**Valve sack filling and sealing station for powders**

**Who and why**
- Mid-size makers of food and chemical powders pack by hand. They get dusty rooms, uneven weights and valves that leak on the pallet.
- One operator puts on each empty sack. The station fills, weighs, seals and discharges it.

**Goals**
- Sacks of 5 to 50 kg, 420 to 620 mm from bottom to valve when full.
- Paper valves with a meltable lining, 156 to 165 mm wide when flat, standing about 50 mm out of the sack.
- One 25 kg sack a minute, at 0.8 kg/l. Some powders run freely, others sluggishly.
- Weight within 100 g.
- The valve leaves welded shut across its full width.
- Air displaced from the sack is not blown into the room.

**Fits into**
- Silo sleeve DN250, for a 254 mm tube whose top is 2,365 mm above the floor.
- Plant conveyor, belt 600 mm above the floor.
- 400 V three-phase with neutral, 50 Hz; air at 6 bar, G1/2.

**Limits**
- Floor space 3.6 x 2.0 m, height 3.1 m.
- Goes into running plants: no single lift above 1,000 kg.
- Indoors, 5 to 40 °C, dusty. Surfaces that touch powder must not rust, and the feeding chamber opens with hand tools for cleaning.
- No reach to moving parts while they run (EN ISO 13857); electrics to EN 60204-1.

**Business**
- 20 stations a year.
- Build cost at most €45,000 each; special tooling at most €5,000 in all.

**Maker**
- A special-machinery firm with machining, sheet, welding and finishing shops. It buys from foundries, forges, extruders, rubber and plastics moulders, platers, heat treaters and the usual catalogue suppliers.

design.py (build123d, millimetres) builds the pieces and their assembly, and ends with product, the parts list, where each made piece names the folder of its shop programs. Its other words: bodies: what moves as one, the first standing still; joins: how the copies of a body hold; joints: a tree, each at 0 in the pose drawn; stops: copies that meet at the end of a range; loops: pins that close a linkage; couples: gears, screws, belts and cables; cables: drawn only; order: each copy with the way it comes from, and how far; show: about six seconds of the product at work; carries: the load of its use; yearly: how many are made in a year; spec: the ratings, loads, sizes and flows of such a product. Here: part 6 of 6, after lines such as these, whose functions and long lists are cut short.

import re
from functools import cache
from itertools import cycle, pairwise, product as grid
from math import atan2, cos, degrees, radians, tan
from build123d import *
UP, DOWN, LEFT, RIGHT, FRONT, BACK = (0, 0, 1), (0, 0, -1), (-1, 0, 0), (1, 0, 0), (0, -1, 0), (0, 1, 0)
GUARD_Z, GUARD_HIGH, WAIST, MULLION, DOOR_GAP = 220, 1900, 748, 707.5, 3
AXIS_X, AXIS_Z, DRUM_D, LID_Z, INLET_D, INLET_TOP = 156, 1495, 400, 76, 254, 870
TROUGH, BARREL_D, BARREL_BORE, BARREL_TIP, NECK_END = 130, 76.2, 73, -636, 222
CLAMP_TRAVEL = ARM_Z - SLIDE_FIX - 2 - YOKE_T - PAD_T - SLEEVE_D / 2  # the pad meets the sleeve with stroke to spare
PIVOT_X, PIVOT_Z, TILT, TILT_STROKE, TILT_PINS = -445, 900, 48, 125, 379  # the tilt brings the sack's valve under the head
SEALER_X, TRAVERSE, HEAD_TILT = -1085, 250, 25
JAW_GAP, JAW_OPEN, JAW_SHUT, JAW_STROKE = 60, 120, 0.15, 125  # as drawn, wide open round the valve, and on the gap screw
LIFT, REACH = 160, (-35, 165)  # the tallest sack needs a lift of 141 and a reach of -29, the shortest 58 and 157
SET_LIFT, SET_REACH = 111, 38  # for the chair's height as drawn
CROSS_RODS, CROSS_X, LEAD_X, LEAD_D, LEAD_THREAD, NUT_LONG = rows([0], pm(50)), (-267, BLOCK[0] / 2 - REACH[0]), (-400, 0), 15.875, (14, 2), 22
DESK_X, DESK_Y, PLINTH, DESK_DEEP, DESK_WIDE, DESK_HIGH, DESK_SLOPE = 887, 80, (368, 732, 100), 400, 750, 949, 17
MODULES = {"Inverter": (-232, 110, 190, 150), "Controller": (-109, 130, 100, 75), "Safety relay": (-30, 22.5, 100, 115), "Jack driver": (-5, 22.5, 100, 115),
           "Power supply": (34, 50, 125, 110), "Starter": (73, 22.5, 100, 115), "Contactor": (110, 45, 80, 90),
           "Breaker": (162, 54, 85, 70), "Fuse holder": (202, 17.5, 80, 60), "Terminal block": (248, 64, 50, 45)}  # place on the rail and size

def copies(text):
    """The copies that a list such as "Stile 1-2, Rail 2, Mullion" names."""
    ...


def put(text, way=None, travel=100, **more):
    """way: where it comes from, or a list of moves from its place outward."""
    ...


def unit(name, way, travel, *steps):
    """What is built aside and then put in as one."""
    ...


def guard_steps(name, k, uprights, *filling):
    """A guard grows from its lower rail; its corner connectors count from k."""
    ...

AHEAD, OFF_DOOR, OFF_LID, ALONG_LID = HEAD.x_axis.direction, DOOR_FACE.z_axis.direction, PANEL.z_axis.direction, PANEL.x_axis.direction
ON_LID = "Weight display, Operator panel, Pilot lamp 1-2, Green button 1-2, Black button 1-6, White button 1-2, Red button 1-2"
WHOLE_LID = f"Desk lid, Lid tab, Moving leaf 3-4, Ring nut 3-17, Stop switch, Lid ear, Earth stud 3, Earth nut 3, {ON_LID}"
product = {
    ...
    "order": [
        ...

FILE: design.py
        *unit("head", DOWN, 200,
              put("Head block"), put("Plain bush 7-8", -AHEAD), put("Plain bush 9-10", AHEAD), put("Stack plate", -AHEAD), put("Jaw cylinder, Jaw piston", AHEAD, 150),
              put("Mount screw 1-6", -AHEAD), put("Converter", -AHEAD), put("Node clamp", -AHEAD, 250), put("Node screw 1-4", -AHEAD), put("Horn", AHEAD, 200),
              put("Stack cover", -AHEAD, 300), put("Stack screw 1-2", FRONT), put("Stack screw 3-4", BACK),
              *unit("jaw", AHEAD, 320, put("Anvil plate"), put("Jaw rod 1-2, Anvil", -AHEAD), put("Jaw screw 1-2, Anvil screw 1-2", AHEAD),
                    *unit("gap screw", -AHEAD, 40, put("Gap screw"), put("Stop nut 5", AHEAD))),
              put("Jaw screw 3", AHEAD)),
        put("Head screw 1-2", FRONT), put("Head screw 3-4", BACK),
        *unit("front guard", FRONT, 100, *guard_steps("Front", 1, "Stile 1-2, Mullion", *[put(f"Front {p}", UP, GUARD_HIGH) for p in ("panel", "waist rail", "pane")]),
              *[put(f"Tie screw {k + 1}", way) for k, way in enumerate((LEFT, RIGHT, DOWN, UP))]),
        put("Post screw 1-6", FRONT),
        *unit("side guard", LEFT, 100,
              *guard_steps("Side", 5, "Handle stile, Stile 3", put("Side panel", UP, GUARD_HIGH),
                           *unit("side waist", UP, GUARD_HIGH, put("Side rail 3"), put("Side mullion", UP), put("Tie screw 5", DOWN)), put("Side pane 1-2", UP, GUARD_HIGH)),
              put("Tie screw 6", UP), put("Tie screw 7", BACK), put("Tie screw 8", FRONT)),
        put("Post screw 7-12, Bow handle 1", LEFT), put("Handle screw 3-4", LEFT), put("Bow handle 2", BACK), put("Handle screw 5-6", BACK),
        *unit("return guard", RIGHT, 100, *guard_steps("Return", 9, "Return stile 1-2", *[put(f"Return {p}", UP, GUARD_HIGH) for p in ("panel", "rail 3", "pane")]),
              put("Tie screw 9", FRONT), put("Tie screw 10", BACK)),
        put("Post screw 13-15", RIGHT), put("Back guard", BACK), put("Post screw 16-21", BACK),
        *unit("door", FRONT, 100, *guard_steps("Door", 13, "Hinge stile, Lock stile", *[put(p, UP, GUARD_HIGH) for p in ("Door panel", "Lock rail", "Door pane")]),
              put("Tie screw 11", LEFT), put("Tie screw 12", RIGHT), put("Door pull", FRONT), put("Handle screw 1-2", FRONT),
              put("Door target", BACK), put("Interlock screw 3-4", BACK)),
        *[put(f"Frame leaf {k}, Door leaf {k}", FRONT) for k in (1, 2)], put("Hinge screw 1-8", FRONT),

        *unit("duct", RIGHT, 100, put("Rear plinth"), put("Cable duct", LEFT)), put("Front plinth", UP), put("Washer 19-22", UP, 40), put("Plinth bolt 1-4", UP, 40),
        put("Trim nut 1-2", FRONT), put("Trim nut 3-4", BACK), put("Plinth nut 1-4", UP),
        put("Plinth trim 1", FRONT), put("Trim screw 1-2", FRONT), put("Plinth trim 2", BACK), put("Trim screw 3-4", BACK),
        *unit("desk", RIGHT, 500,
              put("Desk back"), put("Gear plate", RIGHT), put("Earth stud 1, Cover nut 21-22", RIGHT), put("Desk side 1", FRONT), put("Desk side 2", BACK),
              put("Desk front", RIGHT, 150), put("Stay lug", FRONT), put("Lid lug", LEFT)),
        *[put(p, UP, DESK_HIGH) for p in ("Desk grommet", "Clamp block 9-10", "Desk screw 1-2")],
        *[put(p, [(0, 0, 40), (-100, 0, 0), (0, 0, DESK_HIGH)]) for p in ("Clamp block 11-12", "Desk screw 3-4")],
        *[put(p, [(0, -40, 0), (0, 0, 300)]) for p in ("Lid stay, Stay rod", "Stay screw 1")],
        put("Cable gland 2", LEFT, 40), put("Gland nut 2, DIN rail", RIGHT, 500), put("DIN screw 1-2, Earth nut 1", RIGHT, 500),
        put("Fan", [(200, 0, 0), (0, 0, 60), (300, 0, 0)]), put("Fan screw 1-4, Filter mat 1-2", LEFT, 20), put(", ".join(MODULES), RIGHT, 500),
        *unit("desk lid", OFF_LID, 100, put("Desk lid"), put("Earth stud 3, Lid ear, Lid tab", -OFF_LID), put("Stop switch, Stop button", OFF_LID), put(ON_LID, OFF_LID),
              put("Ring nut 3-17, Earth nut 3", -OFF_LID)),
        *[put(f"Fixed leaf {k}, Moving leaf {k}", LEFT, 30) for k in (3, 4)], put("Lid seal", UP, 20, aside=dict.fromkeys(copies(f"{WHOLE_LID}, Stop button"), (0, 0, 200))),
        put("Stay screw 2", [(0, -150, 0), (100, 0, -400), (500, 0, 0)]), put("Lid screw", ALONG_LID),
        *unit("desk door", RIGHT, 200, put("Desk door"), put("Earth stud 2", -OFF_DOOR), put("Main switch, Switch knob", OFF_DOOR), put("Lock, Lock insert", OFF_DOOR),
              put("Ring nut 1-2", -OFF_DOOR), put("Lock tongue", -OFF_DOOR), put("Tongue screw, Earth nut 2", -OFF_DOOR)),
        *[put(f"Fixed leaf {k}, Moving leaf {k}", FRONT) for k in (1, 2)], put("Door gasket", BACK, DESK_WIDE)],
    "show": [
        {"move": {"inlet": 90, "handwheel": 360 * SET_REACH / LEAD_THREAD[1], "front stop": LIFT - SET_LIFT, "lift stop": LIFT - SET_LIFT, "jaw": JAW_GAP - JAW_OPEN}, "seconds": 0.8},
        {"move": {"motor": 2160}, "seconds": 1, "steady": True},
        {"move": {"clamp": CLAMP_TRAVEL, "front grip": 45, "rear grip": 45}, "seconds": 0.4}, {"move": {"tilt rod": TILT_STROKE}, "seconds": 0.8},
        {"move": {"carriage": TRAVERSE}, "seconds": 0.6}, {"move": {"lift": SET_LIFT}, "seconds": 0.5}, {"move": {"jaw": JAW_GAP - JAW_SHUT}, "seconds": 0.4},
        {"move": {"jaw": JAW_GAP - JAW_OPEN}, "seconds": 0.4}, {"move": {"lift": 0, "front grip": 0, "rear grip": 0}, "seconds": 0.5},
        {"move": {"carriage": 0, "tilt rod": 0, "conveyor": 720}, "seconds": 1}, {"move": {"door": 90}, "seconds": 1}],
    "carries": [{"on": ["Chair seat-1"], "newtons": 500}, {"on": ["Conveyor bed-1"], "newtons": 500}],

    "spec": {
        "size": [3200, 1780, 2760], "volts": 400, "watts": 5000, "mates": [["Air inlet-1", "G1/2"]],
        "loads": [{"joint": "screw", "newton_metres": 29}],
        "flows": [{"of": "powder", "bar": 0, "in": (AXIS_X, 0, AXIS_Z + INLET_TOP - INLET_D), "out": (AXIS_X + BARREL_TIP + 4, 0, AXIS_Z),
                   "open": {"inlet": 90}, "shut": {"inlet": 0}}],
        "work": [{"drive": drive, "by": by, "out": out, "travel": travel, "newtons": needed, "rated": rated} for drive, by, out, travel, needed, rated in (
            ("motor", "motor", "screw", 180, 20000, 14600), ("bracket", "motor", "bracket", 250, 500, 4000), ("tilt rod", "fluid", "chair", TILT, 164000, 1870),
            ("jaw", "fluid", "jaw", JAW_OPEN - JAW_SHUT, 600, 990), ("lift", "fluid", "lift", LIFT, 100, 990), ("carriage", "fluid", "carriage", TRAVERSE, 100, 990))]}}
